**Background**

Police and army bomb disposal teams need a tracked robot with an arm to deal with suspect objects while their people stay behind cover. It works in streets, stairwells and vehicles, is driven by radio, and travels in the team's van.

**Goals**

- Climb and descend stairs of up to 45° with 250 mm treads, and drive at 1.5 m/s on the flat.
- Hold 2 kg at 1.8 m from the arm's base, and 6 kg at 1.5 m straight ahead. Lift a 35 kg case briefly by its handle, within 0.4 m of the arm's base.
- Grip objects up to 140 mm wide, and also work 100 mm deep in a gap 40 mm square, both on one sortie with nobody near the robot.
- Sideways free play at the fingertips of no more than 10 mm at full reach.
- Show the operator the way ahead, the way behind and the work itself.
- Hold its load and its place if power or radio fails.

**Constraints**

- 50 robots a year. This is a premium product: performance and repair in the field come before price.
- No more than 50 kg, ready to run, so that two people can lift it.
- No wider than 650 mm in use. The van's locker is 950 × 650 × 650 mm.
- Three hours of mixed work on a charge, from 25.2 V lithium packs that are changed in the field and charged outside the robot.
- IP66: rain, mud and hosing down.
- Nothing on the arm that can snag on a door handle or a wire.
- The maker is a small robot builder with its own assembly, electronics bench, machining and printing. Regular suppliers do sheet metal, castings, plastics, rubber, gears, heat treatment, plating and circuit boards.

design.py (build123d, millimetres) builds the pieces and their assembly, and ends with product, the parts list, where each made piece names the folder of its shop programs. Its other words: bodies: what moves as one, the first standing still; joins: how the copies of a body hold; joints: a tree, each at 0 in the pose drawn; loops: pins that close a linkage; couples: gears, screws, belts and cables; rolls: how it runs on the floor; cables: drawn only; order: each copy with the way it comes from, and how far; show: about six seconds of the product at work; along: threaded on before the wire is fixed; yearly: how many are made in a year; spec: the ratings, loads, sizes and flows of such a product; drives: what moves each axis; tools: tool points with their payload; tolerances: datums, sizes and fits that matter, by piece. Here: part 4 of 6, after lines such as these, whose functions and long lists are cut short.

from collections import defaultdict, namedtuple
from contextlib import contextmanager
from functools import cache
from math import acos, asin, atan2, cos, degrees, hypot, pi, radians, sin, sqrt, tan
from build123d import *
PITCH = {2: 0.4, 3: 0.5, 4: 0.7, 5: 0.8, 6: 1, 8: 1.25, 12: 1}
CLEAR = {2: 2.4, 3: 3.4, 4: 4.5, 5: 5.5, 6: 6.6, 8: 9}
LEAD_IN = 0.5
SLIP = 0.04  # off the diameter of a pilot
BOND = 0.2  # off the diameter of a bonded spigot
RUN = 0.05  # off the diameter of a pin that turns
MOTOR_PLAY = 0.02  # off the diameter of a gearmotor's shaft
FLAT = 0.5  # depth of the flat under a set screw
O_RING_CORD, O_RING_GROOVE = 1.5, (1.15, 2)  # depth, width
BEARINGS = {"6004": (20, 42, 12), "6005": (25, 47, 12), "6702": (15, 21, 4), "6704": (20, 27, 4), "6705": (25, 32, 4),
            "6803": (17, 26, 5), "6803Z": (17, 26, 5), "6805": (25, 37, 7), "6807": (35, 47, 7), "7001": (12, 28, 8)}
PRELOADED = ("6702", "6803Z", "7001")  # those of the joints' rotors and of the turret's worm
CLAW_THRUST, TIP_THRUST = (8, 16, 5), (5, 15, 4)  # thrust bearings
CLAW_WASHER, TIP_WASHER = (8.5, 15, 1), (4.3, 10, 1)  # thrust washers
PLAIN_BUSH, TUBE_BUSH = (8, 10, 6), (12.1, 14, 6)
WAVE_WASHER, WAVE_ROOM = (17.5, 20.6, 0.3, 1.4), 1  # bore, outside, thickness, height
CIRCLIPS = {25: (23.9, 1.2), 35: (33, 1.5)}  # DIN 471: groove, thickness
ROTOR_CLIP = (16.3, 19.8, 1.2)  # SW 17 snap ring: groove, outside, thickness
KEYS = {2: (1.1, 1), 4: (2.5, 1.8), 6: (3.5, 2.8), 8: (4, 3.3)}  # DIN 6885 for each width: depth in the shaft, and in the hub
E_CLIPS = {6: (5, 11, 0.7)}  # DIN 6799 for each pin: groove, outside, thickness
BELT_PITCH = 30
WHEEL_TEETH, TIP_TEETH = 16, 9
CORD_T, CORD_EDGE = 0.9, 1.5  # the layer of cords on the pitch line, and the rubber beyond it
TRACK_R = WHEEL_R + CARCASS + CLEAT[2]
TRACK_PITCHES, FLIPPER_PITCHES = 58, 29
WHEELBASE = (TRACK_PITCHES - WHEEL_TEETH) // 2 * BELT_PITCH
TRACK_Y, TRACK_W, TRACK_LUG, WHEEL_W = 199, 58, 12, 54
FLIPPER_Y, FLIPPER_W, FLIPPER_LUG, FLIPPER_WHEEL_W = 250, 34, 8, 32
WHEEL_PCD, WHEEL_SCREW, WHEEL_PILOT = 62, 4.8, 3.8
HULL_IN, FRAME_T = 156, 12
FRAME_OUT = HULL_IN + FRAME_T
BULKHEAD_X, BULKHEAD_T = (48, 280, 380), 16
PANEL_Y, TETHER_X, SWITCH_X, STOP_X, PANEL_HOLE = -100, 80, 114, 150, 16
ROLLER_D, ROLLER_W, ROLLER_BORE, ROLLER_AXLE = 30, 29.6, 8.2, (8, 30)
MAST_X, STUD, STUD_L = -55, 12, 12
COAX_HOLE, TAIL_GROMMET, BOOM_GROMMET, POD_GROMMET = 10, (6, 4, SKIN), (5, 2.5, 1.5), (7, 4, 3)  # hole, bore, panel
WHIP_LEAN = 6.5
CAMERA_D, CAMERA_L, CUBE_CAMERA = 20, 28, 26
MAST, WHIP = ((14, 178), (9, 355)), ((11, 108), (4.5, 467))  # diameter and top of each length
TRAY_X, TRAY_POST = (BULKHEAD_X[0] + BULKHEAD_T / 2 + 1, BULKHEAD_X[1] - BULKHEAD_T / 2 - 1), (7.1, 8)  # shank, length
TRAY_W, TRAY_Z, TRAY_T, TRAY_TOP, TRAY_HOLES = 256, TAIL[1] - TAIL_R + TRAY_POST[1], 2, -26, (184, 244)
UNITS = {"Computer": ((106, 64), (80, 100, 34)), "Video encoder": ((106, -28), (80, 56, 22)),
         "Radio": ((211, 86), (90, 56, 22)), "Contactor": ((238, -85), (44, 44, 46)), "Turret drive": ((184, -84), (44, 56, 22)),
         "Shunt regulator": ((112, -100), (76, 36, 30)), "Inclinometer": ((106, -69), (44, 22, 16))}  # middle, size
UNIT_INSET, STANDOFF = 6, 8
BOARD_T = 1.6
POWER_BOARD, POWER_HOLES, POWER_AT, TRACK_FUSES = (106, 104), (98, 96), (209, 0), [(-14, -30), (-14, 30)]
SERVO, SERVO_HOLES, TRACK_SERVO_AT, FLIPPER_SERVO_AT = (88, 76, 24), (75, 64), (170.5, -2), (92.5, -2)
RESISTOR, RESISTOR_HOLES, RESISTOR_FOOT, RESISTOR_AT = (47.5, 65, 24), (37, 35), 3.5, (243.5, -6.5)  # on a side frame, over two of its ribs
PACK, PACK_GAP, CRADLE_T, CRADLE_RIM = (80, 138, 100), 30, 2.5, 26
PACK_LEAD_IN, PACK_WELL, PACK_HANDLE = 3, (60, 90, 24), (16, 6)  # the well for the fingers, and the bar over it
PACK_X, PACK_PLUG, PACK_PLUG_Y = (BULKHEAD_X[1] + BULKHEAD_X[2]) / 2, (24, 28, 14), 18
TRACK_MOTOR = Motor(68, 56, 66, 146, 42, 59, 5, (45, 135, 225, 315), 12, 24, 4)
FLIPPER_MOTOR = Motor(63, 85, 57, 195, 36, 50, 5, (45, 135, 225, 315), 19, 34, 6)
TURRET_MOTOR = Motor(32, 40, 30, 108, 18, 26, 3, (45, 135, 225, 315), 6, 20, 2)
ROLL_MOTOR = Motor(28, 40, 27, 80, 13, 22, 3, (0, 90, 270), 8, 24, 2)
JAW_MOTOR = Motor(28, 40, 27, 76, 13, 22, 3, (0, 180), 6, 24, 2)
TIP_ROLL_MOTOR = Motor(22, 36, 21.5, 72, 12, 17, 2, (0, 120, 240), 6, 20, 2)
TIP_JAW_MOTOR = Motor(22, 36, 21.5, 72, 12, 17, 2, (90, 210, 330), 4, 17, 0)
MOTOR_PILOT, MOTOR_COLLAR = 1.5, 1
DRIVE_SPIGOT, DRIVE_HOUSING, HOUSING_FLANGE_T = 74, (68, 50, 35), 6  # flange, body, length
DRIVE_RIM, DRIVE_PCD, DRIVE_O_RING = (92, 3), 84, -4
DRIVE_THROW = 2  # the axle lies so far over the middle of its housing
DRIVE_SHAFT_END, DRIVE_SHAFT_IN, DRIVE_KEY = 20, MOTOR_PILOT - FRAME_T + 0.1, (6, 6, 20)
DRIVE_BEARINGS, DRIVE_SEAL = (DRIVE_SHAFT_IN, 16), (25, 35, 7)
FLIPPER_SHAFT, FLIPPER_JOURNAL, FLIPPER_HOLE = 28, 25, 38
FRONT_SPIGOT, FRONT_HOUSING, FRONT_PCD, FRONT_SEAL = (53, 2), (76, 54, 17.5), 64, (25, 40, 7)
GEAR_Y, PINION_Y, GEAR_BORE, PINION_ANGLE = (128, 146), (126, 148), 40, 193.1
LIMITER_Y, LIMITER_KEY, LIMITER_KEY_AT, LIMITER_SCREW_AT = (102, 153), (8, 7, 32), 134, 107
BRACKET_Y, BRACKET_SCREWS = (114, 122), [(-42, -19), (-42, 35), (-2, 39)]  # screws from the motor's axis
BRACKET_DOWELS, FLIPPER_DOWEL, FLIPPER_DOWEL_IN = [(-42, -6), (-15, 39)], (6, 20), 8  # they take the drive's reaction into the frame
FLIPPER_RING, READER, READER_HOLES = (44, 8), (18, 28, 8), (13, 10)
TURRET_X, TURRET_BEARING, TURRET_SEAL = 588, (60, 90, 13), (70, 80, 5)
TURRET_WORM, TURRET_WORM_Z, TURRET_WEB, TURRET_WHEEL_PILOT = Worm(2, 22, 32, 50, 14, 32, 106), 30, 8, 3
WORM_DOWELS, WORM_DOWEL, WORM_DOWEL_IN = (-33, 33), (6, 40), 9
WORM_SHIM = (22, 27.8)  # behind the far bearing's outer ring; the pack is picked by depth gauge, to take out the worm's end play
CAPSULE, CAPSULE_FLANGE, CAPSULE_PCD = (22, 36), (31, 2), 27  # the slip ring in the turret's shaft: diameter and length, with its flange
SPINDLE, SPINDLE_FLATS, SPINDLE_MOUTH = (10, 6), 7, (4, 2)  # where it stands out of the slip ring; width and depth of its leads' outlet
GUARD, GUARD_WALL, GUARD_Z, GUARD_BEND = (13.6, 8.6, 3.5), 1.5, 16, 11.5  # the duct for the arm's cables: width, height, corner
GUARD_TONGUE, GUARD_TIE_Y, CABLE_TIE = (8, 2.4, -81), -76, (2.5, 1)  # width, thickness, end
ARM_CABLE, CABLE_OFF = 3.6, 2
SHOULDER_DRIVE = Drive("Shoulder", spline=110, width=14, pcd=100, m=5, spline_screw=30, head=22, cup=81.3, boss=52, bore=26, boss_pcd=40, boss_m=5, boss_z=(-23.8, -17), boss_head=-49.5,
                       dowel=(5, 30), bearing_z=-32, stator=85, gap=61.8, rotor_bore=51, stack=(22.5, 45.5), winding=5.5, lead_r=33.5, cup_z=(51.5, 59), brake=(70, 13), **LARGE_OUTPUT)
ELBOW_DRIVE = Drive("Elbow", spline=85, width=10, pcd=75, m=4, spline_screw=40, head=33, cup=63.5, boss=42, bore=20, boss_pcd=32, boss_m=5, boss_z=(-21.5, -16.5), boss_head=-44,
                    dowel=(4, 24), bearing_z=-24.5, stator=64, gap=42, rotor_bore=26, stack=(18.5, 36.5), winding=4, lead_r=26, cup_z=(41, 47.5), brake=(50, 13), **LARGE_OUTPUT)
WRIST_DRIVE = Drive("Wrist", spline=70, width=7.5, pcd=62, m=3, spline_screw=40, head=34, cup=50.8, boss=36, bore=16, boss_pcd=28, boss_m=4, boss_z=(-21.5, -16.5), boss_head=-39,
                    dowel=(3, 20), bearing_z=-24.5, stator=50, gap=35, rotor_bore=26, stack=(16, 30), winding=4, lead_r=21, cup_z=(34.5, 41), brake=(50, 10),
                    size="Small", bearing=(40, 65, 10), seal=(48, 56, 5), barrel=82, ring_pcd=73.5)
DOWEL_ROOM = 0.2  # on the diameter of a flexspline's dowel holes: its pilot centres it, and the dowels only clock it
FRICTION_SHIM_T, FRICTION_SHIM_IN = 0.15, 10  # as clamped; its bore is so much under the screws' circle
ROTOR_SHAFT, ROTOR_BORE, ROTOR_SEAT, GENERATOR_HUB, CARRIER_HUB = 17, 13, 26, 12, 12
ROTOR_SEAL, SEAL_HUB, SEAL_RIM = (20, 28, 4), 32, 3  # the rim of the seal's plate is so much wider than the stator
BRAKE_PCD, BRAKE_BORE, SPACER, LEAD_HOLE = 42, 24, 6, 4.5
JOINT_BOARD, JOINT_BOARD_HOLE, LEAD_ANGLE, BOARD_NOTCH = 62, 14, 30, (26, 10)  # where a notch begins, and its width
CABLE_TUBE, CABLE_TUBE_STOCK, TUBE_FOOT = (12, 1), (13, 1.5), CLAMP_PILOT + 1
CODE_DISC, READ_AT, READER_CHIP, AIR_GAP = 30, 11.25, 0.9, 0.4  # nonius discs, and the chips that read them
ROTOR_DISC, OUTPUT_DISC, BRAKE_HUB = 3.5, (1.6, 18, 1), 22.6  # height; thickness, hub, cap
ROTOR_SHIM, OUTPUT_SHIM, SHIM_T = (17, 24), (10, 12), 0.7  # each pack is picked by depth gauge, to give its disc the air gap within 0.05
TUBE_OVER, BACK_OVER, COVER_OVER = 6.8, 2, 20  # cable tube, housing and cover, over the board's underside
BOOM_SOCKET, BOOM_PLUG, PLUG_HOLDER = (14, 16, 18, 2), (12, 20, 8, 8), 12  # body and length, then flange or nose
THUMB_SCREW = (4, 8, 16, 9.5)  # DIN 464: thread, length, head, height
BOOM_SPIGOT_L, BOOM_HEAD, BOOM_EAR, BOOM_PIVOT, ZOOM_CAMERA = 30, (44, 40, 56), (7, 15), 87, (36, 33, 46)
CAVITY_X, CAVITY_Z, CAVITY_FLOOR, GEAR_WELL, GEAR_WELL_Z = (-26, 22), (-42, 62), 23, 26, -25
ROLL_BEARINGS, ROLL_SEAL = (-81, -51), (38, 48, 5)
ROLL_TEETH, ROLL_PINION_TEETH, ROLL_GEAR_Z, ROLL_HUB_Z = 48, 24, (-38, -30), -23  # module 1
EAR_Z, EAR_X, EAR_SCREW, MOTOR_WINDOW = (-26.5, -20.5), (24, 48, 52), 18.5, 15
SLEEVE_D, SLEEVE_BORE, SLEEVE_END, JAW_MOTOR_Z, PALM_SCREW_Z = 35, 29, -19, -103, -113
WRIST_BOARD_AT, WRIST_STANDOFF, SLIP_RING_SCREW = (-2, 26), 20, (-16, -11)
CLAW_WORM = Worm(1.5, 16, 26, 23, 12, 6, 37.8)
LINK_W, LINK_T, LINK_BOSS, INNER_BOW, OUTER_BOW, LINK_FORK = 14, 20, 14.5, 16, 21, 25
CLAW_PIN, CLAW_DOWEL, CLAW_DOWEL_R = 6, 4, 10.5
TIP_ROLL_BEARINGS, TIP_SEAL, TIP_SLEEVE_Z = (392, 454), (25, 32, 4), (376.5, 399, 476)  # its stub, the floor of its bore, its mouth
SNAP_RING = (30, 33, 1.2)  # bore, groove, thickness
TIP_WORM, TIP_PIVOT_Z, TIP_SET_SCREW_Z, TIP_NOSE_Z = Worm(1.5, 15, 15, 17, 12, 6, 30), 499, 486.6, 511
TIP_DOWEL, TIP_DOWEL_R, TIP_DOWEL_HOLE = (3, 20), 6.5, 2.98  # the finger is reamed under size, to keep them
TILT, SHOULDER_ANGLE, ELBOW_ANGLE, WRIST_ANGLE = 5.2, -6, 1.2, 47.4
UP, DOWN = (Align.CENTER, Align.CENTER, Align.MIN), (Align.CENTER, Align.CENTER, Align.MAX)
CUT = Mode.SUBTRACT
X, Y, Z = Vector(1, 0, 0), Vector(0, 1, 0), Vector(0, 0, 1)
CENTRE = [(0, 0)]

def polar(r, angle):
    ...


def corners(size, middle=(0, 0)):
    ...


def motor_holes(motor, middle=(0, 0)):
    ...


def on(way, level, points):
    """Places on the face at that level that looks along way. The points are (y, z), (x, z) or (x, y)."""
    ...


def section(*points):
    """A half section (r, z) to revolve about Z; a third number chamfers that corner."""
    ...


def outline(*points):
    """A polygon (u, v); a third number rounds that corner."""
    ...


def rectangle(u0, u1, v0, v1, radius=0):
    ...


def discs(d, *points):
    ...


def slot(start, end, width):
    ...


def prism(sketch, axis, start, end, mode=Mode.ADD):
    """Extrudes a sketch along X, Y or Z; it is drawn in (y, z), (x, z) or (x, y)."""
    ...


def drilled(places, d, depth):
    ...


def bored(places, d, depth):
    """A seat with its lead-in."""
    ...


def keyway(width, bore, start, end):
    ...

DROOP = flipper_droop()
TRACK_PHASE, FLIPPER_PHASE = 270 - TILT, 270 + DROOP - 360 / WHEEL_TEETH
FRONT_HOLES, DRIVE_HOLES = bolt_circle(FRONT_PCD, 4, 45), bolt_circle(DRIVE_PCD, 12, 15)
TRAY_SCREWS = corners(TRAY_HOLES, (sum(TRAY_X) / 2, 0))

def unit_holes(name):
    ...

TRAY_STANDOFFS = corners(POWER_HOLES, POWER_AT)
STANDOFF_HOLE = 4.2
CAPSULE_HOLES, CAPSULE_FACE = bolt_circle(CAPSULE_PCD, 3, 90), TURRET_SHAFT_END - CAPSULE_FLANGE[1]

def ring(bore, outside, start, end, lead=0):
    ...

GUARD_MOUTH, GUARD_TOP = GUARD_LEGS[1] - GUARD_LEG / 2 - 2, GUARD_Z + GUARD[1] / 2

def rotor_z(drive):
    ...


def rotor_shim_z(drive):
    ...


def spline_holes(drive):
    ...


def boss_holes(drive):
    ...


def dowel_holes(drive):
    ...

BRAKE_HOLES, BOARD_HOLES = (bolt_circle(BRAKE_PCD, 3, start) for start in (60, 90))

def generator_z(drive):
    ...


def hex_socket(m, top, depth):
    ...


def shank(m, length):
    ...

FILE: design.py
@cache
def make_tapping_screw(length):
    r = WHEEL_SCREW / 2
    with BuildPart() as screw:
        revolve(section((0, -length), (0.5, -length), (r, 3.84 - length), (r, 0), (4.55, 0), (4.55, 4, 1.5), (0, 4)), Axis.Z)
        prism(rectangle(-2.5, 2.5, -0.5, 0.5) + rectangle(-0.5, 0.5, -2.5, 2.5), Z, 2, 4, CUT)
    return screw.part


@cache
def make_shoulder_screw():
    d, length = ROLLER_AXLE
    with BuildPart() as screw:
        revolve(section(*shank(6, 11), (3, 0), ((d - RUN) / 2, 0), ((d - RUN) / 2, length), (6.5, length), (6.5, length + 5.5, 0.5), (0, length + 5.5)), Axis.Z)
        hex_socket(5, length + 5.5, 3.3)
    return screw.part


@cache
def make_dowel(d, length):
    with BuildPart() as dowel:
        revolve(section((0, 0), (d / 2, 0, d / 10), (d / 2, length, d / 10), (0, length)), Axis.Z)
    return dowel.part


@cache
def make_key(width, height, length, square_end=False):
    """Standing on its seat, along z."""
    with BuildPart() as key:
        prism(slot((0, (width - length) / 2), (0, (length - width) / 2), width), X, 0, height)
        if square_end:
            prism(rectangle(-width / 2, width / 2, 0, length / 2), X, 0, height)
    return key.part


@cache
def make_circlip(d):
    groove, thickness = CIRCLIPS[d]
    with BuildPart() as clip:
        prism(discs(groove + 4.8, (0, 0.6)) + rectangle(-6, 6, -groove / 2 - 4, 0, 1.5), Z, 0, thickness)
        prism(discs(groove) + rectangle(-2, 2, -d, 0), Z, 0, thickness, CUT)
    return clip.part


@cache
def make_e_clip(d):
    groove, outside, thickness = E_CLIPS[d]
    with BuildPart() as clip:
        prism(discs(outside) - discs(groove) - outline((0, 0), (outside, -0.45 * outside), (outside, 0.45 * outside)) - rectangle(0, outside, -0.41 * groove, 0.41 * groove), Z, 0, thickness)
    return clip.part


TRAY_POST_THREAD = 5.5


@cache
def make_blind_standoff():
    d, length = TRAY_POST
    with BuildPart() as standoff:
        Cylinder(d / 2, length, align=UP)
        drilled(on(Z, length, CENTRE), 4, TRAY_POST_THREAD)
    return standoff.part


@cache
def make_grommet(hole, bore, panel):
    """The panel lies from z = 0 up."""
    r, rim, t = hole / 2, hole / 2 + 1.5, 1.5
    with BuildPart() as grommet:
        revolve(section((bore / 2, -t), (rim, -t, LEAD_IN), (rim, 0), (r, 0), (r, panel), (rim, panel), (rim, panel + t, LEAD_IN), (bore / 2, panel + t)), Axis.Z)
    return grommet.part


@cache
def make_cable_tie():
    """Round the guard's tongue and the two cables under it."""
    (width, t), half, low = CABLE_TIE, GUARD_TONGUE[0] / 2, GUARD_Z - ARM_CABLE / 2
    with BuildPart() as tie:
        prism(rectangle(-half - t, half + t, low - t, GUARD_TOP + t, 1.5), Y, -width / 2, width / 2)
        prism(rectangle(-2, 2, GUARD_TOP, GUARD_TOP + 3.5, 0.5), Y, -width + 0.25, width - 0.25)
        prism(rectangle(-half, half, low, GUARD_TOP), Y, -width, width, CUT)
    return tie.part


@cache
def make_clinch_standoff():
    return ring(3, STANDOFF_HOLE, 0, STANDOFF)


@cache
def make_board_spacer():
    return ring(3.2, 6, 0, SPACER)


@cache
def make_board_standoff():
    with BuildPart() as standoff:
        with BuildSketch():
            RegularPolygon(2.75, 6, major_radius=False)
        extrude(amount=WRIST_STANDOFF)
        Cylinder(1.5, 6, align=DOWN)
        drilled(on(Z, WRIST_STANDOFF, CENTRE), 3, 8)
    return standoff.part


def ball_track(size, play):
    """The lands between the two rings, from the low face up; in a preloaded bearing, with the row of balls that keys one to the other."""
    bore, outside, width = BEARINGS[size]
    land, crown = (bore / 2 + share * (outside - bore) / 2 + 2 * play for share in (0.32, 0.68))
    balls = [(land, width / 4 - play), (crown, width / 4 - play), (crown, 3 * width / 4 + play), (land, 3 * width / 4 + play)]
    return [(land, 0), *balls * (size in PRELOADED), (land, width)]


@cache
def make_inner_ring(size):
    bore, _, width = BEARINGS[size]
    with BuildPart() as part:
        revolve(section((bore / 2, width), (bore / 2, 0), *ball_track(size, 0)), Axis.Z)
    return part.part


@cache
def make_outer_ring(size):
    _, outside, width = BEARINGS[size]
    with BuildPart() as part:
        revolve(section((outside / 2, width, 0.3), (outside / 2, 0, 0.3), *ball_track(size, 0.1)), Axis.Z)
    return part.part


def roller_track(size, side):
    """The V that the crossed rollers run in, from the low face up."""
    bore, outside, width = size
    r, half = (bore + outside) / 4 - 0.35 + side * 0.25, width / 4
    return [(r, 0), (r, width / 2 - half), (r + half, width / 2), (r, width / 2 + half), (r, width)]


@cache
def make_roller_inner_ring(*size):
    with BuildPart() as part:
        revolve(section((size[0] / 2, size[2], LEAD_IN), (size[0] / 2, 0, LEAD_IN), *roller_track(size, -1)), Axis.Z)
    return part.part


@cache
def make_roller_outer_ring(*size):
    with BuildPart() as part:
        revolve(section((size[1] / 2, size[2], LEAD_IN), (size[1] / 2, 0, LEAD_IN), *roller_track(size, 1)), Axis.Z)
    return part.part


@cache
def make_shaft_seal(bore, outside, width):
    """Its closed face, toward the dirt, is at z = width."""
    r, case, wall = bore / 2, outside / 2, (outside - bore) / 8
    with BuildPart() as seal:
        revolve(section((r, 1), (r + wall, 0.5), (r + 1.3 * wall, width - 1.2), (case - wall, width - 1.2), (case - wall, 0), (case, 0, 0.3), (case, width), (r + wall / 2, width), (r, 2)), Axis.Z)
    return seal.part


@cache
def make_o_ring(bore):
    with BuildPart() as seal:
        Torus((bore + O_RING_CORD) / 2, O_RING_CORD / 2)
    return seal.part


@cache
def make_plain_ring(bore, outside, width):
    return ring(bore, outside, 0, width)


@cache
def make_thrust_ring(bore, outside, width, turning):
    """The washer that turns with the shaft, at z = 0, or the rolling elements with the other washer."""
    return ring(bore, outside, 0, 1) if turning else ring(bore + 0.2, outside, 1.03, width)


@cache
def make_wave_washer():
    bore, outside, thickness, height = WAVE_WASHER
    wave = [(k * outside / 6, (height - thickness) * (k % 2)) for k in range(-4, 5)]
    with BuildPart() as washer:
        prism(outline(*wave, *[(x, z + thickness) for x, z in wave[::-1]]), Y, -outside, outside)
        prism(discs(outside) - discs(bore), Z, 0, height, Mode.INTERSECT)
    return washer.part


@cache
def make_snap_ring():
    bore, groove, thickness = SNAP_RING
    with BuildPart() as clip:
        prism(discs(groove) - discs(bore) - rectangle(-3, 3, 0, groove), Z, 0, thickness)
    return clip.part


@cache
def make_rotor_clip():
    groove, outside, thickness = ROTOR_CLIP
    with BuildPart() as clip:
        prism(discs(outside) - discs(groove) - rectangle(-1, 1, 0, outside), Z, 0, thickness)
    return clip.part

@cache
def make_thumb_screw():
    m, length, head, height = THUMB_SCREW
    with BuildPart() as screw:
        revolve(section(*shank(m, length), (m / 2, 0), (m, 0), (m, height - 3.5), (head / 2, height - 3.5, 0.4), (head / 2, height, 0.4), (0, height)), Axis.Z)
    return screw.part



MOTOR_SOCKET = 10


def motor_thread_depth(motor):
    return 2 * motor.m + 0.5


@cache
def make_gearmotor(motor):
    """Its face is z = 0."""
    bore = motor.shaft / 2 + 0.05
    with BuildPart() as case:
        revolve(section((0, -motor.length), (motor.can / 2, -motor.length, 1), (motor.can / 2, -motor.gear), (motor.d / 2, -motor.gear), (motor.d / 2, 0, 0.3), ((motor.pilot - SLIP) / 2, 0),
                        ((motor.pilot - SLIP) / 2, MOTOR_PILOT), (bore, MOTOR_PILOT), (bore, MOTOR_COLLAR - MOTOR_SOCKET + 0.2),
                        (bore + MOTOR_COLLAR, MOTOR_COLLAR - MOTOR_SOCKET + 0.2), (bore + MOTOR_COLLAR, -MOTOR_SOCKET), (0, -MOTOR_SOCKET)), Axis.Z)
        drilled(on(Z, 0, motor_holes(motor)), motor.m, motor_thread_depth(motor))
        if motor is TRACK_MOTOR:
            drilled(on(Z, MOTOR_PILOT, CENTRE), motor.pilot - 7, 1)
    return case.part


@cache
def make_motor_shaft(motor):
    """With its key or flat on +X."""
    r = (motor.shaft - MOTOR_PLAY) / 2
    with BuildPart() as shaft:
        revolve(section((0, 0.1 - MOTOR_SOCKET), (r, 0.1 - MOTOR_SOCKET), (r, motor.reach, 0.3), (0, motor.reach)), Axis.Z)
        prism(discs(2 * (r + MOTOR_COLLAR)), Z, 0.1 - MOTOR_SOCKET, 0.1 + MOTOR_COLLAR - MOTOR_SOCKET)
        start, end = MOTOR_PILOT + 1, EAR_Z[1] - ROLL_GEAR_Z[0] if motor is ROLL_MOTOR else motor.reach
        if motor is FLIPPER_MOTOR:
            start = PINION_Y[0] - BRACKET_Y[0]
            prism(discs(24), Z, MOTOR_PILOT + 0.5, start)
        if motor.key:
            prism(slot((0, start + motor.key / 2 + 0.5), (0, end - motor.key / 2 - 0.5), motor.key), X, 0, r + motor.key - KEYS[motor.key][0])
        else:
            prism(rectangle(motor.shaft / 2 - FLAT, motor.shaft, -r, r), Z, MOTOR_PILOT + 2, motor.reach, CUT)
    return shaft.part


@cache
def make_circular_spline(drive):
    with BuildPart() as spline:
        add(ring(drive.cup, drive.spline, 0, drive.width, 0.3))
        drilled(on(Z, drive.width, spline_holes(drive)), CLEAR[drive.m], drive.width)
    return spline.part


@cache
def make_flexspline(drive):
    r, (low, high), top = 0.4965 * drive.cup, drive.boss_z, drive.width - 0.5
    with BuildPart() as spline:
        revolve(section((drive.bore / 2, low), (drive.boss / 2, low), (drive.boss / 2, low + 1), (r, low + 1, 1), (r, top), (r - 0.8, top), (r - 0.8, low + 1.8, 0.6), (drive.boss / 2, low + 1.8),
                        (drive.boss / 2, high), (drive.bore / 2, high)), Axis.Z)
        drilled(on(Z, high, boss_holes(drive)), CLEAR[drive.boss_m], high - low)
        drilled(on(Z, high, dowel_holes(drive)), drive.dowel[0] + DOWEL_ROOM, high - low)
    return spline.part


@cache
def make_friction_shim(drive):
    """Clamped between flexspline and flange, it carries the joint's torque without play."""
    top = drive.boss_z[0]
    with BuildPart() as shim:
        add(ring(drive.boss_pcd - FRICTION_SHIM_IN, drive.boss, top - FRICTION_SHIM_T, top))
        drilled(on(Z, top, boss_holes(drive)), CLEAR[drive.boss_m], FRICTION_SHIM_T)
        drilled(on(Z, top, dowel_holes(drive)), drive.dowel[0] + DOWEL_ROOM, FRICTION_SHIM_T)
    return shim.part


def bore_flat(start, end):
    prism(rectangle(ROTOR_SHAFT / 2 - FLAT, ROTOR_SHAFT / 2 + 1, -4, 4), Z, start, end)


@cache
def make_wave_generator(drive):
    r, bore, (low, top) = 0.475 * drive.cup, ROTOR_SHAFT / 2, generator_z(drive)
    with BuildPart() as generator:
        revolve(section((bore, low), (12, low), (12, 2), (r - 7, 2), (r - 7, 0), (r, 0, 0.3), (r, top, 0.3), (bore, top)), Axis.Z)
        bore_flat(low, top)
    return generator.part


@cache
def make_stator(drive):
    low, high = drive.stack
    with BuildPart() as stator:
        add(ring(drive.gap + 1.2, drive.stator, low, high))
        add(ring(drive.gap + 2.4, drive.stator - 4, low - drive.winding, high + drive.winding, 1))
    return stator.part


@cache
def make_rotor(drive):
    return ring(drive.rotor_bore, drive.gap, *rotor_z(drive), 0.3)


@cache
def make_brake(drive):
    d, height = drive.brake
    with BuildPart() as brake:
        add(ring(BRAKE_BORE, d, 0, height, LEAD_IN))
        drilled(on(Z, height, BRAKE_HOLES + BOARD_HOLES), CLEAR[3], height)
        prism(slot(polar(min(drive.lead_r, BOARD_NOTCH[0] + 2), LEAD_ANGLE), polar(d, LEAD_ANGLE), 5), Z, 0, height, CUT)
    return brake.part


@cache
def make_brake_hub(drive):
    """From the brake's face. It stands on the snap ring."""
    top = rotor_shim_z(drive) - drive.cup_z[1]
    with BuildPart() as hub:
        add(ring(ROTOR_SHAFT, BRAKE_HUB, ROTOR_CLIP[2], top))
        bore_flat(ROTOR_CLIP[2], top)
    return hub.part


@cache
def make_rotor_magnet_ring():
    """From its coded face. It stands on shims on the brake's hub."""
    with BuildPart() as disc:
        add(ring(ROTOR_SHAFT, CODE_DISC, -ROTOR_DISC, 0))
        bore_flat(-ROTOR_DISC, 0)
    return disc.part


OUTPUT_DISC_Z = BOARD_T + READER_CHIP + AIR_GAP
OUTPUT_SCREW = (OUTPUT_DISC[1] / 2, OUTPUT_DISC_Z + OUTPUT_DISC[0] + 1.2)


@cache
def make_output_magnet_ring():
    """From the board's underside. It is a cap, which stands on shims on the cable tube's end."""
    (thickness, hub, cap), bore, seat = OUTPUT_DISC, CABLE_TUBE[0] / 2 - CABLE_TUBE[1], (CABLE_TUBE[0] + SLIP) / 2
    back, floor, top = OUTPUT_DISC_Z + thickness, TUBE_OVER + SHIM_T, TUBE_OVER + SHIM_T + cap
    with BuildPart() as disc:
        revolve(section((seat, OUTPUT_DISC_Z, 0.3), (CODE_DISC / 2, OUTPUT_DISC_Z), (CODE_DISC / 2, back), (hub / 2, back), (hub / 2, top), (bore, top, LEAD_IN), (bore, floor), (seat, floor)), Axis.Z)
        drilled(on(Y, hub / 2, [(0, OUTPUT_SCREW[1])]), 2, hub / 2 - seat + 0.2)
    return disc.part


@cache
def make_boom_socket():
    """From under its flange."""
    body, length, flange, t = BOOM_SOCKET
    with BuildPart() as socket:
        revolve(section((0, -length), ((body - BOND) / 2, -length, LEAD_IN), ((body - BOND) / 2, 0), (flange / 2, 0), (flange / 2, t), (0, t)), Axis.Z)
        bored(on(Z, t, CENTRE), BOOM_PLUG[2] + 0.1, BOOM_PLUG[3] + 0.5)
    return socket.part


@cache
def make_boom_plug():
    """From the root of its nose."""
    body, length, nose, reach = BOOM_PLUG
    with BuildPart() as plug:
        revolve(section((0, -reach), (nose / 2, -reach, 1), (nose / 2, 0), ((body - SLIP) / 2, 0), ((body - SLIP) / 2, length, 1), (0, length)), Axis.Z)
    return plug.part


@cache
def make_encoder_ring(bore, outside, width):
    return ring(bore, outside, 0, width, 0.3)


READER_SCREWS = [(-READER_HOLES[0], side * READER_HOLES[1]) for side in (-1, 1)]


@cache
def make_encoder_reader():
    """Its face, x = 0, looks at the ring."""
    length, width, height = READER
    with BuildPart() as reader:
        prism(rectangle(-length, 0, -width / 2, width / 2, 1.5), Z, 0, height)
        drilled(on(Z, height, READER_SCREWS), CLEAR[3], height)
    return reader.part


LIMITER_NUT = (GEAR_Y[0] - 16, GEAR_Y[0])


@cache
def make_limiter_hub():
    low, high = LIMITER_Y
    with BuildPart() as hub:
        add(ring(FLIPPER_SHAFT + SLIP, GEAR_BORE, low, high))
        add(ring(GEAR_BORE, 70, GEAR_Y[1], high, LEAD_IN))
        keyway(LIMITER_KEY[0], FLIPPER_SHAFT, low, high)
        drilled(on(Y, GEAR_BORE / 2, [(0, LIMITER_SCREW_AT)]), 5, GEAR_BORE / 2)
    return hub.part


@cache
def make_limiter_nut():
    return ring(GEAR_BORE, 60, *LIMITER_NUT, 1)


SLIP_RING_Z = (SLEEVE_END + 1, SLEEVE_END + 14)


@cache
def make_slip_ring_rotor():
    with BuildPart() as rotor:
        prism(discs(SLEEVE_BORE - 0.1), Z, SLEEVE_END - 5, SLEEVE_END + 0.5)
        prism(discs(8), Z, SLEEVE_END, SLEEVE_END + 7)
    return rotor.part


@cache
def make_slip_ring_stator():
    x, z = SLIP_RING_SCREW
    with BuildPart() as stator:
        prism(discs(18), Z, *SLIP_RING_Z)
        prism(outline((0, 0), (0, CAVITY_FLOOR), (x - 4, CAVITY_FLOOR), (x - 4, CAVITY_FLOOR - 3), (-4, CAVITY_FLOOR - 3), (-4, 0)), Z, z - 4, z + 4)
        drilled(on(-Z, SLIP_RING_Z[0], CENTRE), 8.2, 6.1)
        drilled(on(Y, CAVITY_FLOOR, [SLIP_RING_SCREW]), CLEAR[3], 3)
    return stator.part


@cache
def make_turret_slip_ring_case():
    """The outer face of its flange is z = 0."""
    (d, length), (flange, t) = CAPSULE, CAPSULE_FLANGE
    with BuildPart() as case:
        revolve(section((0, 0), (flange / 2, 0), (flange / 2, t, 0.3), (d / 2, t), (d / 2, length, 1), (0, length)), Axis.Z)
        drilled(on(-Z, 0, CENTRE), SPINDLE[0] + RUN, length - t + RUN)
        drilled(on(-Z, 0, CAPSULE_HOLES), CLEAR[2], t)
    return case.part


@cache
def make_turret_slip_ring_spindle():
    (d, out), (width, depth), flat = SPINDLE, SPINDLE_MOUTH, SPINDLE_FLATS / 2
    top = CAPSULE[1] - CAPSULE_FLANGE[1]
    with BuildPart() as spindle:
        revolve(section((0, -out), (d / 2, -out, LEAD_IN), (d / 2, top), (0, top)), Axis.Z)
        prism(discs(2 * d) - rectangle(-d, d, -flat, flat), Z, -out, 0, CUT)
        prism(slot((-CABLE_OFF, 0), (CABLE_OFF, 0), width), Z, -out, depth - out, CUT)
    return spindle.part


SERVO_THREAD, UNIT_THREAD = 10, 6


@cache
def make_servo_drive():
    length, width, height = SERVO
    with BuildPart() as servo:
        prism(rectangle(-length / 2, length / 2, -width / 2, width / 2, 3), Z, 0, height - 8)
        prism(rectangle(12 - length / 2, length / 2 - 12, -width / 2, width / 2, 2), Z, height - 8, height)
        for side in (-1, 1):
            prism(rectangle(side * (length / 2 - 10), side * (length / 2 - 2), -24, 24), Z, height - 8, height - 1)
        drilled(on(-Z, 0, corners(SERVO_HOLES)), 4, SERVO_THREAD)
    return servo.part


@cache
def make_braking_resistor():
    width, length, height = RESISTOR
    with BuildPart() as resistor:
        prism(rectangle(-width / 2, width / 2, -length / 2, length / 2), Z, 0, RESISTOR_FOOT)
        prism(outline((-13.5, 0), (13.5, 0), (13.5, height, 6), (-13.5, height, 6)), Y, -length / 2, length / 2)
        drilled(on(Z, RESISTOR_FOOT, corners(RESISTOR_HOLES)), CLEAR[3], RESISTOR_FOOT)
    return resistor.part


@cache
def make_unit(name):
    """A cased module that stands on the tray, with its sockets on top."""
    length, width, height = UNITS[name][1]
    with BuildPart() as unit:
        prism(rectangle(-length / 2, length / 2, -width / 2, width / 2, 3), Z, 0, height - 5)
        prism(rectangle(6 - length / 2, length / 2 - 6, -6, 6, 1), Z, height - 5, height)
        drilled(on(-Z, 0, corners((length - 2 * UNIT_INSET, width - 2 * UNIT_INSET))), 3, UNIT_THREAD)
    return unit.part


@cache
def make_battery_pack():
    """It is lifted by the bar over the well in its top."""
    (length, width, height), (across, along, depth), (bar, thick) = PACK, PACK_WELL, PACK_HANDLE
    with BuildPart() as pack:
        prism(rectangle(-length / 2, length / 2, -width / 2, width / 2, 5), Z, 0, height)
        fillet(pack.edges().group_by(Axis.Z)[-1], 2)
        chamfer(pack.edges().group_by(Axis.Z)[0], PACK_LEAD_IN)
        prism(rectangle(-across / 2, across / 2, -along / 2, along / 2, 8), Z, height - depth, height, CUT)
        prism(rectangle(-bar / 2, bar / 2, height - thick, height, 2), Y, -along / 2, along / 2)
        prism(rectangle(-PACK_PLUG[0] / 2 - 0.4, PACK_PLUG[0] / 2 + 0.4, -width / 2, PACK_PLUG_Y + PACK_PLUG[1] / 2 + 0.4 - PACK_GAP / 2 - width / 2), Z, 0, PACK_PLUG[2], CUT)
    return pack.part


@cache
def make_pack_plug():
    """The pack is let down onto it."""
    length, width, height = PACK_PLUG
    with BuildPart() as plug:
        prism(rectangle(-length / 2, length / 2, -width / 2, width / 2, 1), Z, 0, height)
        chamfer(plug.edges().group_by(Axis.Z)[-1], 0.9)
    return plug.part


PANEL_THREAD, PANEL_DEPTH, PANEL_NUT = 12, 26, 3


def panel_part(*head):
    """The lid's top is z = 0."""
    r = PANEL_HOLE / 2
    with BuildPart() as part:
        revolve(section((0, -PANEL_DEPTH), (r - 1, -PANEL_DEPTH, LEAD_IN), (r - 1, -PANEL_THREAD), (r, -PANEL_THREAD), (r, 0), *head), Axis.Z)
    return part.part


@cache
def make_tether_socket():
    return panel_part((11, 0), (11, 3), (9, 3), (9, 13, 1), (0, 13))


@cache
def make_main_switch():
    return panel_part((10, 0), (10, 4, 1), (6.5, 4), (6.5, 6, LEAD_IN), (0, 6))


@cache
def make_stop_button():
    return panel_part((10, 0), (10, 5), (6, 5), (6, 10), (14, 10), (14, 20, 3), (0, 20))


@cache
def make_panel_nut():
    with BuildPart() as nut:
        with BuildSketch():
            RegularPolygon(9.5, 6, major_radius=False)
            Circle(PANEL_HOLE / 2, mode=CUT)
        extrude(amount=-PANEL_NUT)
    return nut.part


@cache
def make_bullet_camera():
    """From the back of its bezel; it looks along z."""
    r = CAMERA_D / 2
    with BuildPart() as camera:
        revolve(section((0, -CAMERA_L), (r, -CAMERA_L, 1), (r, 0), (r + 1.5, 0), (r + 1.5, 2, LEAD_IN), (r - 3, 2), (r - 3.5, 1), (0, 1)), Axis.Z)
    return camera.part


def stud():
    revolve(section((2.5, -STUD_L), (STUD / 2, -STUD_L, LEAD_IN), (STUD / 2, 0), (2.5, 0)), Axis.Z)


@cache
def make_cube_camera():
    """It looks along x."""
    half = CUBE_CAMERA / 2
    with BuildPart() as camera:
        prism(rectangle(-half, half, 0, CUBE_CAMERA - 4, 3), X, -half, half)
        prism(discs(16, (0, half - 2)), X, half, half + 4)
        drilled(on(X, half + 4, [(0, half - 2)]), 12, 1)
        stud()
    return camera.part


@cache
def make_zoom_camera():
    """From the ear's inner face, about the pivot; it looks along z."""
    width, depth, length = ZOOM_CAMERA
    with BuildPart() as camera:
        prism(rectangle(-width / 2, width / 2, 0, depth, 3), Z, -length / 2, length / 2 - 4)
        prism(discs(depth - 3, (0, depth / 2)), Z, 0, length / 2)
        drilled(on(Z, length / 2, [(0, depth / 2)]), depth - 8, 1.5)
        drilled(on(-Y, 0, CENTRE), 6, 8)
    return camera.part


def aerial(lengths):
    (thick, step), (thin, top) = lengths
    return section((0, 0), (thick / 2, 0), (thick / 2, step - 4), (thin / 2, step), (thin / 2, top, thin / 4), (0, top))


@cache
def make_video_antenna():
    with BuildPart() as antenna:
        revolve(aerial(MAST), Axis.Z)
        prism(discs(19), Z, 0, 22)
        stud()
    return antenna.part


@cache
def make_control_antenna():
    with BuildPart() as antenna:
        revolve(aerial(WHIP), Axis.Z, mode=Mode.ADD)
        prism(discs(2 * WHIP[0][0]), Z, 0, 10, CUT)
        add(antenna.part.rotate(Axis.Y, -WHIP_LEAN), mode=Mode.REPLACE)
        prism(discs(19), Z, 0, 22)
        stud()
    return antenna.part


# ================================================================ Parts list

PIECES = {}


def made(material, finish, *names):
    for name in names:
        PIECES[name] = {"folder": name.lower().replace(" ", "_"), "material": material, "finish": finish}


def bought(name, what, material, finish, grams, **more):
    PIECES[name] = {"bought": what, "material": material, "finish": finish, "grams": grams, **more}


def thread(d, start, end, male=False, pitch=None):
    return {"male": male, "d": d, "pitch": pitch or PITCH[d], "from": list(start), "to": list(end)}


def tapped_holes(m, points, start, end):
    return [thread(m, (*p, start), (*p, end)) for p in points]


SILVER, GREY, BLACK, BARE = "#c3c6cb anodised aluminium", "#45474a anodised aluminium", "#17181a anodised aluminium", "aluminium"
ARM_DRIVES = (SHOULDER_DRIVE, ELBOW_DRIVE, WRIST_DRIVE)


def each_drive(part, drives=ARM_DRIVES):
    return [f"{drive.name} {part}" for drive in drives]


made("aluminium 6061-T6", GREY, "Right frame", "Left frame", "Rear lid", "Drive housing", "Flipper housing", "Tail block", "Tension post", "Tip cartridge", "Tip palm")
made("aluminium 6061-T6", BLACK, "Battery hatch", "Idler hub", "Tip hub")
made("aluminium 6061-T6", SILVER, "Rail", "Front deck", "Turret retainer", *each_drive("housing"), *each_drive("cover"), "Motor housing", "Large retainer", "Small retainer",
     "Upper arm tube", "Forearm tube", "Probe tube", "Boom tube", "Boom head", "Wrist lid", "Front cap", "Probe socket", "Camera pod", "Motor pod", "Tip block", "Claw nose")
made("aluminium 6061-T6", BARE, "Bulkhead", "Stern bulkhead", "Nose beam", "Flipper bracket", "Worm bracket", "Worm plate", "Roll motor plate", *each_drive("stator cup", ARM_DRIVES[1:]),
     "Rotor carrier", "Roll spacer", "Pinion block", "Plug holder", *each_drive("cable tube"), *each_drive("seal plate"), "Belly rib")
made("aluminium 7075-T6", SILVER, "Flipper plate", *each_drive("hub", ARM_DRIVES[:2]), "Wrist body", "Palm plate", "Inner link", "Outer link", "Claw finger", "Axle washer")
made("aluminium 7075-T6", "#eceef0 paint", "Tip finger")
made("aluminium 7075-T6", BLACK, "Roll sleeve", "Drive hub")
made("aluminium 7075-T6", BARE, "Flipper shaft", "Turret shaft", *each_drive("flange"), "Tip sleeve")
made("aluminium 5052-H32", "#45474a paint", "Hull skin")
made("aluminium 5052-H32", SILVER, "Hub cover", "Tip cover")
made("aluminium 5052-H32", BARE, "Tray")
made("alloy steel 42CrMo4", "blackened steel", "Drive shaft", "Flipper gear", "Flipper pinion", *each_drive("rotor shaft"), *each_drive("clamp ring"), "Turret worm", "Roll gear", "Roll pinion")
made("structural steel S355", "black zinc steel", "Flipper washer")
made("stainless steel 303", "stainless steel", "Drive sleeve", "Tip axle", "Palm pin", "Knuckle pin", "Tip pin")
made("stainless steel 420", "stainless steel", "Claw worm", "Tip worm")
made("phosphor bronze", "bronze", "Tip nose")
made("PA6", "black plastic", "Drive wheel", "Idler wheel", "Flipper wheel", "Cable bush")
made("PA12", "black plastic", "Battery cradle", "Cable guard")
made("acetal (POM)", "black plastic", "Tip wheel", "Runner")
made("acetal (POM)", "white plastic", "Tension roller")
made("acrylic", "black plastic", "Pod window")
made("rubber NR", "black rubber", "Track belt", "Flipper belt", "Claw pad", "Finger boot")
made("foam", "black foam", "Deck gasket", "Shoulder gasket", "Wrist gasket", "Battery pad")  # closed-cell EPDM
made("FR4", "green plastic", "Power board", "Bridge board", "Joint board")

GEARMOTORS = {
    "Track": (TRACK_MOTOR, "brushless planetary gear motor 68 mm, 24 V 600 W, 20 to 1, 22 N m, with encoder and power-off brake", 1900, 33),
    "Flipper": (FLIPPER_MOTOR, "brushless planetary gear motor 63 mm, 24 V 180 W, 236 to 1, 70 N m, with encoder and power-off brake", 2050, 110),
    "Turret": (TURRET_MOTOR, "brushless planetary gear motor 32 mm, 24 V 120 W, 51 to 1, 4 N m, with encoder and power-off brake", 470, 8),
    "Roll": (ROLL_MOTOR, "DC planetary gear motor 28 mm, 24 V 20 W, 400 to 1, 6 N m, with encoder and power-off brake", 265, 13),
    "Jaw": (JAW_MOTOR, "DC planetary gear motor 28 mm, 24 V 30 W, 200 to 1, 4.5 N m, with encoder and sealed shaft", 240, 8),
    "Tip roll": (TIP_ROLL_MOTOR, "DC planetary gear motor 22 mm, 24 V 6 W, 690 to 1, 2 N m, with encoder", 125, 7),
    "Tip jaw": (TIP_JAW_MOTOR, "DC planetary gear motor 22 mm, 24 V 8 W, 370 to 1, 2 N m, with encoder and sealed shaft", 125, 3)}
for use, (motor, what, case, shaft) in GEARMOTORS.items():
    bought(f"{use} gearmotor", what, "steel", "blackened steel", case, threads=tapped_holes(motor.m, motor_holes(motor), 0, -motor_thread_depth(motor)))
    bought(f"{use} motor shaft", what, "steel", "bright steel", shaft)

REDUCERS = {"Shoulder": (32, 281, 484, (445, 178, 267)), "Elbow": (25, 140, 229, (210, 84, 126)), "Wrist": (20, 64, 120, (130, 56, 84))}  # size, mean and peak N m, grams
TORQUE_MOTORS = {"Shoulder": (2.4, (461, 191)), "Elbow": (1.05, (212, 86)), "Wrist": (0.42, (105, 30))}  # N m, grams
BRAKES = {"Shoulder": (7, 3, (255, 13)), "Elbow": (5, 1.5, (125, 13)), "Wrist": (4, 1, (95, 10))}  # W, N m, grams
for drive in ARM_DRIVES:
    size, mean, peak, grams = REDUCERS[drive.name]
    for part, mass in zip(("circular spline", "flexspline", "wave generator"), grams):
        bought(f"{drive.name} {part}", f"strain wave reducer, high-torque hollow cup set {size}, 160 to 1, {mean} N m mean, {peak} N m peak", "alloy steel", "bright steel", mass)
    torque, grams = TORQUE_MOTORS[drive.name]
    what = f"frameless torque motor {drive.stator} x {drive.stack[1] - drive.stack[0]:g}, bore {drive.rotor_bore}, 24 V, {torque} N m"
    for part, finish, mass in zip(("stator", "rotor"), ("copper", "grey steel"), grams):
        bought(f"{drive.name} {part}", what, "steel", finish, mass)
    watts, torque, grams = BRAKES[drive.name]
    for part, mass in zip(("brake", "brake hub"), grams):
        bought(f"{drive.name} {part}", "spring-applied brake {} x {}, bore 17 with flat, 24 V {} W, {} N m".format(*drive.brake, watts, torque), "steel", "blackened steel", mass)
    d, length = drive.dowel
    bought(f"{drive.name} dowel", f"hardened dowel pin {d} m6 x {length}, steel, ISO 8734", "steel", "ground steel", round(d * d * length / 162, 1))
    bought(f"{drive.name} friction shim", f"diamond-coated friction shim {drive.boss_pcd - FRICTION_SHIM_IN} x {drive.boss} x {FRICTION_SHIM_T}, for a size {size} flexspline, friction 0.45 or more",
           "steel", "grey steel", round(drive.boss ** 2 / 2000, 1))

ROLLER_BEARINGS = {"Turret": (TURRET_BEARING, 24.3, 178, 132), "Large": (ELBOW_DRIVE.bearing, 20.9, 157, 113), "Small": (WRIST_DRIVE.bearing, 10.6, 88, 62)}
for use, (size, load, outer, inner) in ROLLER_BEARINGS.items():
    what = "crossed roller bearing {} x {} x {}, split outer ring, {} kN".format(*size, load)
    bought(f"{use} bearing outer", what, "bearing steel", "ground steel", outer)
    bought(f"{use} bearing inner", what, "bearing steel", "ground steel", inner)
THIN_BEARINGS = {"6702": 3.5, "6704": 6, "6705": 7, "6807": 28}  # grams
for size in BEARINGS:
    for part in ("inner", "outer"):
        PIECES[f"Bearing {size} {part}"] = {"bought": f"BEARING {size}"}
        if size in THIN_BEARINGS:
            bought(f"Bearing {size} {part}", "thin section ball bearing {}-2RS, {} x {} x {}".format(size, *BEARINGS[size]), "bearing steel", "ground steel", THIN_BEARINGS[size] / 2)
for part in ("inner", "outer"):
    bought(f"Bearing 6803Z {part}", "shielded motor bearing 6803-2Z, light grease, {} x {} x {}".format(*BEARINGS["6803Z"]), "bearing steel", "ground steel", 4)
    bought(f"Bearing 7001 {part}", "angular contact ball bearing 7001, 30 degrees, {} x {} x {}".format(*BEARINGS["7001"]), "bearing steel", "ground steel", 11)
for use, kind, size, mass in (("Claw", "ball", CLAW_THRUST, 4), ("Tip", "needle", TIP_THRUST, 3.5)):
    for part, share in (("inner", 0.25), ("outer", 0.75)):
        bought(f"{use} thrust bearing {part}", "{} thrust bearing {} x {} x {}, with both washers, stainless".format(kind, *size), "stainless steel", "ground steel", mass * share)
for use, size in (("Claw", CLAW_WASHER), ("Tip", TIP_WASHER)):
    bought(f"{use} thrust washer", "thrust washer {} x {} x {}, bronze with PTFE".format(*size), "bronze", "bronze", round(size[1] ** 2 / 220, 1))
bought("Plain bush", "plain composite bush {} x {} x {}".format(*PLAIN_BUSH), "steel", "grey steel", 1.3)
bought("Tube bush", "plain polymer bush 12 x 14 x 6", "pa6", "grey plastic", 0.3)
bought("Wave washer", "wave washer for a 21 bearing seat, {} x {} x {}, free height {}, 40 N".format(*WAVE_WASHER), "spring steel", "blackened spring steel", 0.2, flexible=True)
bought("Snap ring", "bore snap ring SB 32 x 1.2, groove 33 x 1.3", "spring steel", "blackened spring steel", 1.3, flexible=True)
bought("Rotor snap ring", "shaft snap ring SW 17 x 1.2, groove 16.3 x 1.3", "spring steel", "blackened spring steel", 0.9, flexible=True)
for use, size, mass in (("Rotor", ROTOR_SHIM, 1.2), ("Output", OUTPUT_SHIM, 0.2), ("Worm", WORM_SHIM, 1.2)):
    bought(f"{use} shims", "pack of shim rings {} x {}, picked in steps of 0.05, 0.1 to 1.4 thick".format(*size), "steel", "bright steel", mass)

# The worm wheels come from a gear maker, whose hobs match the worms; their bores and holes are finished to order
for name, worm, metal, mass in (("Turret wheel", TURRET_WORM, "tin bronze CuSn12Ni2", 640), ("Claw wheel", CLAW_WORM, "aluminium bronze CuAl10Fe5Ni5", 85),
                                ("Finger wheel", TIP_WORM, "aluminium bronze CuAl10Fe5Ni5", 46)):
    bought(name, f"throated worm wheel, module {worm.module}, {worm.teeth} teeth, for a one-start right-hand worm of {worm.d}, {metal}", "bronze", "bronze", mass)
for use, width, pitches, mass in (("Track", TRACK_W, TRACK_PITCHES, 105), ("Flipper", FLIPPER_W, FLIPPER_PITCHES, 30)):
    bought(f"{use} cords", f"endless-wound aramid cord sleeve in unvulcanised rubber, {pitches * BELT_PITCH} long, cut {width - CORD_EDGE} wide", "rubber", "black rubber", mass)

SEALS = {"Drive": DRIVE_SEAL, "Flipper": FRONT_SEAL, "Turret": TURRET_SEAL, "Large": ELBOW_DRIVE.seal, "Small": WRIST_DRIVE.seal, "Rotor": ROTOR_SEAL, "Roll": ROLL_SEAL, "Tip": TIP_SEAL}
for use, size in SEALS.items():
    bought(f"{use} seal", "rotary shaft seal {} x {} x {}, type A, nbr".format(*size), "rubber", "black rubber", round(size[1] * size[2] / 28))
for bore in (ELBOW_DRIVE.spline, WRIST_DRIVE.spline, DRIVE_SPIGOT):
    PIECES[f"O-ring {bore - 3}"] = {"bought": f"ORING {bore - 3}x{O_RING_CORD}"}
bought("Tail grommet", "open cable grommet, nbr, hole {}, bore {}, panel {}".format(*TAIL_GROMMET), "rubber", "black rubber", 0.3)
bought("Pod grommet", "open cable grommet, nbr, hole {}, bore {}, panel {}".format(*POD_GROMMET), "rubber", "black rubber", 0.4)
bought("Boom grommet", "sealing cable grommet, epdm, IP67, hole {}, for a cable of {}, panel {}".format(*BOOM_GROMMET), "rubber", "black rubber", 0.3)
bought("Cable tie", "cable tie 2.5 x 100, polyamide", "pa6", "black plastic", 0.2, flexible=True)
bought("Boom socket", "push-on circular socket 14 mm, 4 poles, IP67 mated or open", "brass", "black plastic", 9)
bought("Boom plug", "push-on circular plug 12 mm, 4 poles, IP67", "brass", "black plastic", 8)
bought("Thumb screw", "knurled thumb screw M4 x 8, DIN 464, stainless steel", "stainless steel", "stainless steel", 8, threads=[thread(THUMB_SCREW[0], (0, 0, 0), (0, 0, -THUMB_SCREW[1]), male=True)])
for d, (groove, thickness) in CIRCLIPS.items():
    bought(f"Circlip {d}", f"shaft circlip DIN 471 {d} x {thickness}, groove {groove} x {thickness + 0.1:.1f}", "spring steel", "blackened spring steel", round(d * thickness / 15, 1), flexible=True)
for d, (groove, _, _) in E_CLIPS.items():
    PIECES[f"E-clip {d}"] = {"bought": f"DIN6799 {groove}"}
for name, key, form in (("Drive key", DRIVE_KEY, "AB"), ("Limiter key", LIMITER_KEY, "A")):
    bought(name, "parallel key {} x {} x {}, DIN 6885 form {}, C45".format(*key, form), "steel C45", "bright steel", round(key[0] * key[1] * key[2] / 135, 1))

PIECES.update({"Claw dowel": {"bought": f"ISO2338 {CLAW_DOWEL}x{LINK_T}"}, "Flipper dowel": {"bought": "ISO2338 {}x{}".format(*FLIPPER_DOWEL)}, "Bracket dowel": {"bought": "ISO2338 {}x{}".format(*WORM_DOWEL)},
               "Clinch standoff": {"bought": f"STANDOFF M3x{STANDOFF}"}, "Drive wheel screw": {"bought": "TAPPING 4.8x19"}, "Front wheel screw": {"bought": "TAPPING 4.8x32", "finish": "blackened steel"}})
bought("Tip dowel", "hardened dowel pin {} m6 x {}, stainless steel, ISO 8734".format(*TIP_DOWEL), "stainless steel", "ground steel", 1.1)
bought("Shoulder screw", "shoulder screw 8 x 30, M6, ISO 7379, 12.9", "alloy steel", "blackened steel", 19, threads=[thread(6, (0, 0, 0), (0, 0, -11), male=True)])
bought("Blind standoff", "self-clinching standoff M4 x 8, blind, stainless steel", "stainless steel", "stainless steel", 2,
       threads=[thread(4, (0, 0, TRAY_POST[1]), (0, 0, TRAY_POST[1] - TRAY_POST_THREAD))])
PIECES["Blanking screw"] = {"bought": "ISO4026 M5x5", "finish": "stainless steel"}
bought("Board spacer", "aluminium round spacer M3 x 6, plain, outside 6", "aluminium", "aluminium", 0.3)
bought("Board standoff", f"hexagon board pillar M3 x {WRIST_STANDOFF}, male and female, brass", "brass", "brass", 4.2,
       threads=[thread(3, (0, 0, 0), (0, 0, -6), male=True), thread(3, (0, 0, WRIST_STANDOFF), (0, 0, WRIST_STANDOFF - 8))])
bought("Rotor magnet ring", "nonius code disc 30, 32 and 31 pole pairs of 1.28, for iC-MU, on a hub of bore 17 with flat", "aluminium", "black plastic", 5)
bought("Output magnet ring", "nonius code disc 30, 32 and 31 pole pairs of 1.28, for iC-MU, on a hub of bore 12", "aluminium", "black plastic", 5,
       threads=[thread(2, (0, *OUTPUT_SCREW), (0, CABLE_TUBE[0] / 2, OUTPUT_SCREW[1]))])
bought("Flipper encoder ring", "absolute magnetic encoder ring 44, bore 28", "steel", "black plastic", 45)
bought("Turret encoder ring", "absolute magnetic encoder ring 74, bore 60", "steel", "black plastic", 75)
bought("Encoder reader", "magnetic ring encoder reader, absolute 18 bit, 9 to 30 V", "aluminium", "black plastic", 10)
bought("Limiter hub", "friction torque limiter hub 70, bore 28 keyed, 200 N m", "steel", "blackened steel", 400,
       threads=[thread(GEAR_BORE, (0, 0, LIMITER_Y[0]), (0, 0, GEAR_Y[0]), male=True, pitch=1.5), thread(5, (0, GEAR_BORE / 2, LIMITER_SCREW_AT), (0, FLIPPER_SHAFT / 2, LIMITER_SCREW_AT))])
bought("Limiter nut", "torque limiter nut M40 x 1.5 with disc springs and lining", "steel", "blackened steel", 170, threads=[thread(GEAR_BORE, (0, 0, LIMITER_NUT[0]), (0, 0, LIMITER_NUT[1]), pitch=1.5)])
for part, mass in (("rotor", 6), ("stator", 12)):
    bought(f"Slip ring {part}", "capsule slip ring, 6 ways, 2 A, with torque arm", "pa6", "black plastic", mass)
for part, mass in (("case", 22), ("spindle", 12)):  # its flange and leads are finished to order
    bought(f"Turret slip ring {part}", "capsule slip ring {} x {} with flange {}, 2 ways of 10 A and 10 ways of 2 A for CAN and video, gold contacts, -40 to 80 C, with leads".format(*CAPSULE, CAPSULE_FLANGE[0]),
           "aluminium", BLACK, mass)
bought("Servo drive", "brushless servo drive 24 V, 30 A, 50 A peak, CAN, with braking chopper, brake output and safe torque off", "aluminium", "#2b3f6b paint", 190,
       threads=tapped_holes(4, corners(SERVO_HOLES), 0, SERVO_THREAD))
bought("Braking resistor", "aluminium-housed braking resistor 1 ohm, rated 100 W on a heat sink, ten times that for 2 s, with lead", "aluminium", "#b8963c anodised aluminium", 115)
for name, what, mass in (("Computer", "fanless embedded computer 12 V 10 W, CAN, Ethernet and watchdog relay", 280), ("Video encoder", "8-channel video encoder 12 V 5 W", 100),
                         ("Radio", "COFDM video and data radio 12 V 8 W", 130), ("Contactor", "DC contactor 100 A, 24 V coil", 150),
                         ("Turret drive", "brushless servo drive 24 V, 6 A, 12 A peak, CAN, with brake output and safe torque off", 70),
                         ("Shunt regulator", "shunt regulator 31 V with braking resistor, 20 A peak, 5 kJ", 170), ("Inclinometer", "two-axis inclinometer 9 to 30 V 0.5 W, CAN, gyro-compensated", 30)):
    length, width, _ = UNITS[name][1]
    bought(name, what, "aluminium", "#2a2b2e paint", mass, threads=tapped_holes(3, corners((length - 2 * UNIT_INSET, width - 2 * UNIT_INSET)), 0, UNIT_THREAD))
bought("Battery pack", "lithium-ion battery pack 25.2 V 12 Ah, 60 A, with protection circuit, thermistor, 80 A fuse and sunk handle", "pvc", "#24508c plastic", 1700)
bought("Pack plug", "blind-mate battery plug, 2 poles, 70 A, floating, with lead", "pa6", "black plastic", 14)
PANEL_STUD = [thread(PANEL_HOLE, (0, 0, 0), (0, 0, -PANEL_THREAD), male=True, pitch=1)]
bought("Tether socket", "circular panel socket 16 mm, 8 poles, IP67, with cap", "brass", "black plastic", 28, threads=PANEL_STUD)
bought("Main switch", "latching push switch 16 mm, 24 V 5 A, IP67", "stainless steel", "black plastic", 20, threads=PANEL_STUD)
bought("Stop button", "emergency stop button 16 mm, 28 mm low head, twist release, 2 NC, IP67", "pa6", "red plastic", 18, threads=PANEL_STUD)
bought("Panel nut", "panel nut M16 x 1, 19 across flats", "brass", "brass", 3, threads=[thread(PANEL_HOLE, (0, 0, 0), (0, 0, -PANEL_NUT), pitch=1)])
MAST_STUD = [thread(STUD, (0, 0, 0), (0, 0, -STUD_L), male=True)]
bought("Bullet camera", "bullet camera 20 mm with LED ring, 9 to 30 V 1 W, IP67", "aluminium", "#c3c6cb paint", 22)
bought("Cube camera", "cube camera 26 mm on an M12 stud, 9 to 30 V 1 W, IP67", "aluminium", BLACK, 35, threads=MAST_STUD)
bought("Zoom camera", "10x zoom camera, 9 to 30 V 3 W, IP66", "aluminium", BLACK, 95, threads=[thread(6, (0, 0, 0), (0, 8, 0))])
bought("Video antenna", "glass fibre antenna 1.4 GHz on an M12 stud", "glass fibre", "black plastic", 85, threads=MAST_STUD)
bought("Control antenna", "whip antenna 433 MHz on an M12 stud", "steel", "black plastic", 60, threads=MAST_STUD)

# Every screw but the battery hatch's and the boom's goes in with thread locker, and with sealant under its head where its hole leads inside.
SCREWS = {"Cap": ("ISO4762", "blackened steel"), "Button": ("ISO7380", "stainless steel"), "Black button": ("ISO7380", "blackened steel"), "Countersunk": ("ISO10642", "stainless steel"),
          "Set": ("ISO4026", "blackened steel"), "Bright cap": ("ISO4762", "stainless steel")}


# ================================================================ Assembly: where each copy sits, what it moves with, and how it goes in

# "glue" is epoxy on tubes, stators and rotors; a retaining compound that a puller parts on shafts, dowels, flats and code discs; and soft flange
# sealant between faces that screws hold, as on the small claw's cartridge and palm
AT, BODIES, JOINS, ORDER = defaultdict(list), defaultdict(list, chassis=[]), [], []
JOINTS, COUPLES, LOOPS, DRIVES = [], [], [], []
BENCHES = [[]]


def numbers(vector):
    return [round(c, 6) for c in vector]


class Seat:
    """A frame on one of the robot's bodies."""

    def __init__(self, frame, body):
        self.frame, self.body = frame, body

    def __mul__(self, shift):
        return Seat(self.frame * shift, self.body)

    def of(self, body):
        return Seat(self.frame, body)

    def point(self, *at):
        return numbers((self.frame * Pos(*at)).position)

    def way(self, direction):
        return numbers((self.frame * Pos(direction)).position - self.frame.position)

    def add(self, name, **joins):
        AT[name].append(self.frame)
        copy = f"{name}-{len(AT[name])}"
        BODIES[self.body].append(copy)
        JOINS.extend([copy, other, how] for how, others in joins.items() for other in ([others] if isinstance(others, str) else others))
        return copy

    def step(self, copies, way=Z, travel=40, **more):
        """One step of the order: the copies come in from that way."""
        motion = more or ({"from": self.way(way), "travel": travel} if BENCHES[-1] else {})
        BENCHES[-1].append({"put": copies, **motion})

    def put(self, name, way=Z, travel=40, **joins):
        copy = self.add(name, **joins)
        self.step([copy], way, travel)
        return copy

    def each(self, name, places, travel=40, way=Z, **joins):
        copies = [(self * place).add(name, **joins) for place in places]
        (self * places[0]).step(copies, way, travel)
        return copies

    def screws(self, kind, m, length, places, sunk=0):
        name = f"{kind} screw M{m}x{length}"
        PIECES[name] = {"bought": f"{SCREWS[kind][0]} M{m}x{length}", "finish": SCREWS[kind][1]}
        return self.each(name, places, length + sunk + 2)

    def bearing(self, name, inner, way=Z, travel=40, shaft=(), housing=()):
        """Both rings in one step: the outer on this body, the inner on that one."""
        rings = [self.of(inner).add(f"{name} inner", press=shaft), self.add(f"{name} outer", press=housing)]
        self.step(rings, way, travel)
        return rings

    def gearmotor(self, use, turns, clock=0, travel=60):
        """From behind its face; its shaft moves with that body."""
        parts = [self.add(f"{use} gearmotor"), (self * Rot(0, 0, clock)).of(turns).add(f"{use} motor shaft")]
        self.step(parts, -Z, travel)
        return parts

    @contextmanager
    def bench(self, name, way=Z, travel=60, **more):
        """What is put inside this block is built aside, and then comes in as one."""
        BENCHES.append([])
        yield
        ORDER.append({"group": name, "steps": BENCHES.pop()})
        self.step([f"@{name}"], way, travel, **more)

    def hinge(self, name, moves, axis=Z, **more):
        return self.joint("hinge", name, moves, axis, **more)

    def joint(self, kind, name, moves, axis, **more):
        JOINTS.append({"name": name, "type": kind, "on": self.body, "moves": moves, "at": self.point(0, 0, 0), "axis": self.way(axis), **more})
        return self.of(moves)


def pressed(*pairs):
    JOINS.extend([a, b, "press"] for a, b in pairs)


def bedded(copy, *others):
    JOINS.extend([copy, other, "glue"] for other in others)


def follows(follower, driver, ratio, *between, **more):
    COUPLES.append({"follows": follower, "drive": driver, "ratio": ratio, "between": list(between), **more})


def driven(joint, by, rated, peak, speed, brake):
    DRIVES.append({"joint": joint, "by": by, "rated": rated, "peak": peak, "speed": speed, "brake": brake})


def lift(z):
    return Pos(0, 0, z)


def turn(angle):
    return Rot(0, 0, angle)


FLIP = Rot(180, 0, 0)
RIGHT, LEFT = -1, 1
SIDE = {RIGHT: "right", LEFT: "left"}
CHASSIS = Seat(Pos(0, 0, TRACK_R) * Rot(0, -TILT, 0), "chassis")
FRONT_AXLE = CHASSIS * Pos(WHEELBASE, 0, 0)
FLIPPERS = FRONT_AXLE.hinge("flippers", "flippers", Y) * Rot(0, TILT + DROOP, 0)


def outboard(seat, side, y, angle=0):
    """z outward on that side, x turned upward by the angle."""
    return seat * Pos(0, side * y, 0) * Rot(-90 * side, 0, 0) * turn(-side * angle)


def clocked(side, phase, teeth=WHEEL_TEETH):
    """A wheel's angle on that side, where the outer row of lugs is the other one."""
    return phase + (180 / teeth if side == LEFT else 0)


def on_frame(side, depth, points, way=1):
    """Places on a side frame, that far out from its inner face."""
    return on(Y * side * way, side * (HULL_IN + depth), points)


def fit_tray():
    with CHASSIS.bench("tray", Z, 100):
        tray = CHASSIS.put("Tray")
        CHASSIS.each("Clinch standoff", on(Z, TRAY_Z, TRAY_STANDOFFS), 12, -Z, press=tray)
        for name, (middle, _) in UNITS.items():
            (CHASSIS * Pos(*middle, TRAY_Z + TRAY_T)).put(name)
            CHASSIS.screws("Button", 3, 6, on(-Z, TRAY_Z, unit_holes(name)))
        (CHASSIS * Pos(*POWER_AT, TRAY_Z + STANDOFF)).put("Power board")
        CHASSIS.screws("Cap", 3, 6, on(Z, TRAY_Z + STANDOFF + BOARD_T, TRAY_STANDOFFS))
    CHASSIS.screws("Cap", 4, 6, on(Z, TRAY_Z + TRAY_T, TRAY_SCREWS))


def bulkhead_seat(k):
    """The flat faces of the first two look aft, that of the third looks forward."""
    way = (1, 1, -1)[k]
    return CHASSIS * Plane(origin=(BULKHEAD_X[k] - way * BULKHEAD_T / 2, 0, 0), x_dir=Y * way, z_dir=X * way).location


def fit_track_drive(side):
    """Gearmotor, axle and housing go through the side frame as one; gives the axle's seat."""
    name = f"{SIDE[side]} track"
    CHASSIS.hinge(name, name, Y)
    face, clock = outboard(CHASSIS, side, FRAME_OUT), -side * clocked(side, TRACK_PHASE)
    axle, middle = (face * turn(clock)).of(name), face * turn(90 + 90 * side) * Pos(0, -DRIVE_THROW, 0)
    with face.bench(f"{name} drive", Z, 170):
        housing = middle.put("Drive housing")
        (middle * lift(DRIVE_O_RING)).put(f"O-ring {DRIVE_SPIGOT - 3}", -Z, 12)
        (face * lift(DRIVE_HOUSING[2] - DRIVE_SEAL[2])).put("Drive seal", press=housing)
        with face.bench(f"{name} shaft", -Z, 75):
            shaft = axle.put("Drive shaft")
            rings = [(face * lift(z)).bearing("Bearing 6004", name, way, 50, shaft) for z, way in zip(DRIVE_BEARINGS, (-Z, Z))]
        pressed(*[(outer, housing) for _, outer in rings])
        axle.put("Drive sleeve", glue=shaft)
        motor = (face * lift(-FRAME_T)).gearmotor("Track", name, clock)
        face.screws("Cap", 5, 25, on(Z, HOUSING_FLANGE_T, motor_holes(TRACK_MOTOR)))
    middle.screws("Countersunk", 3, 8, on(Z, DRIVE_RIM[1], DRIVE_HOLES))
    driven(name, motor, 22, 35, 1500, True)
    return axle
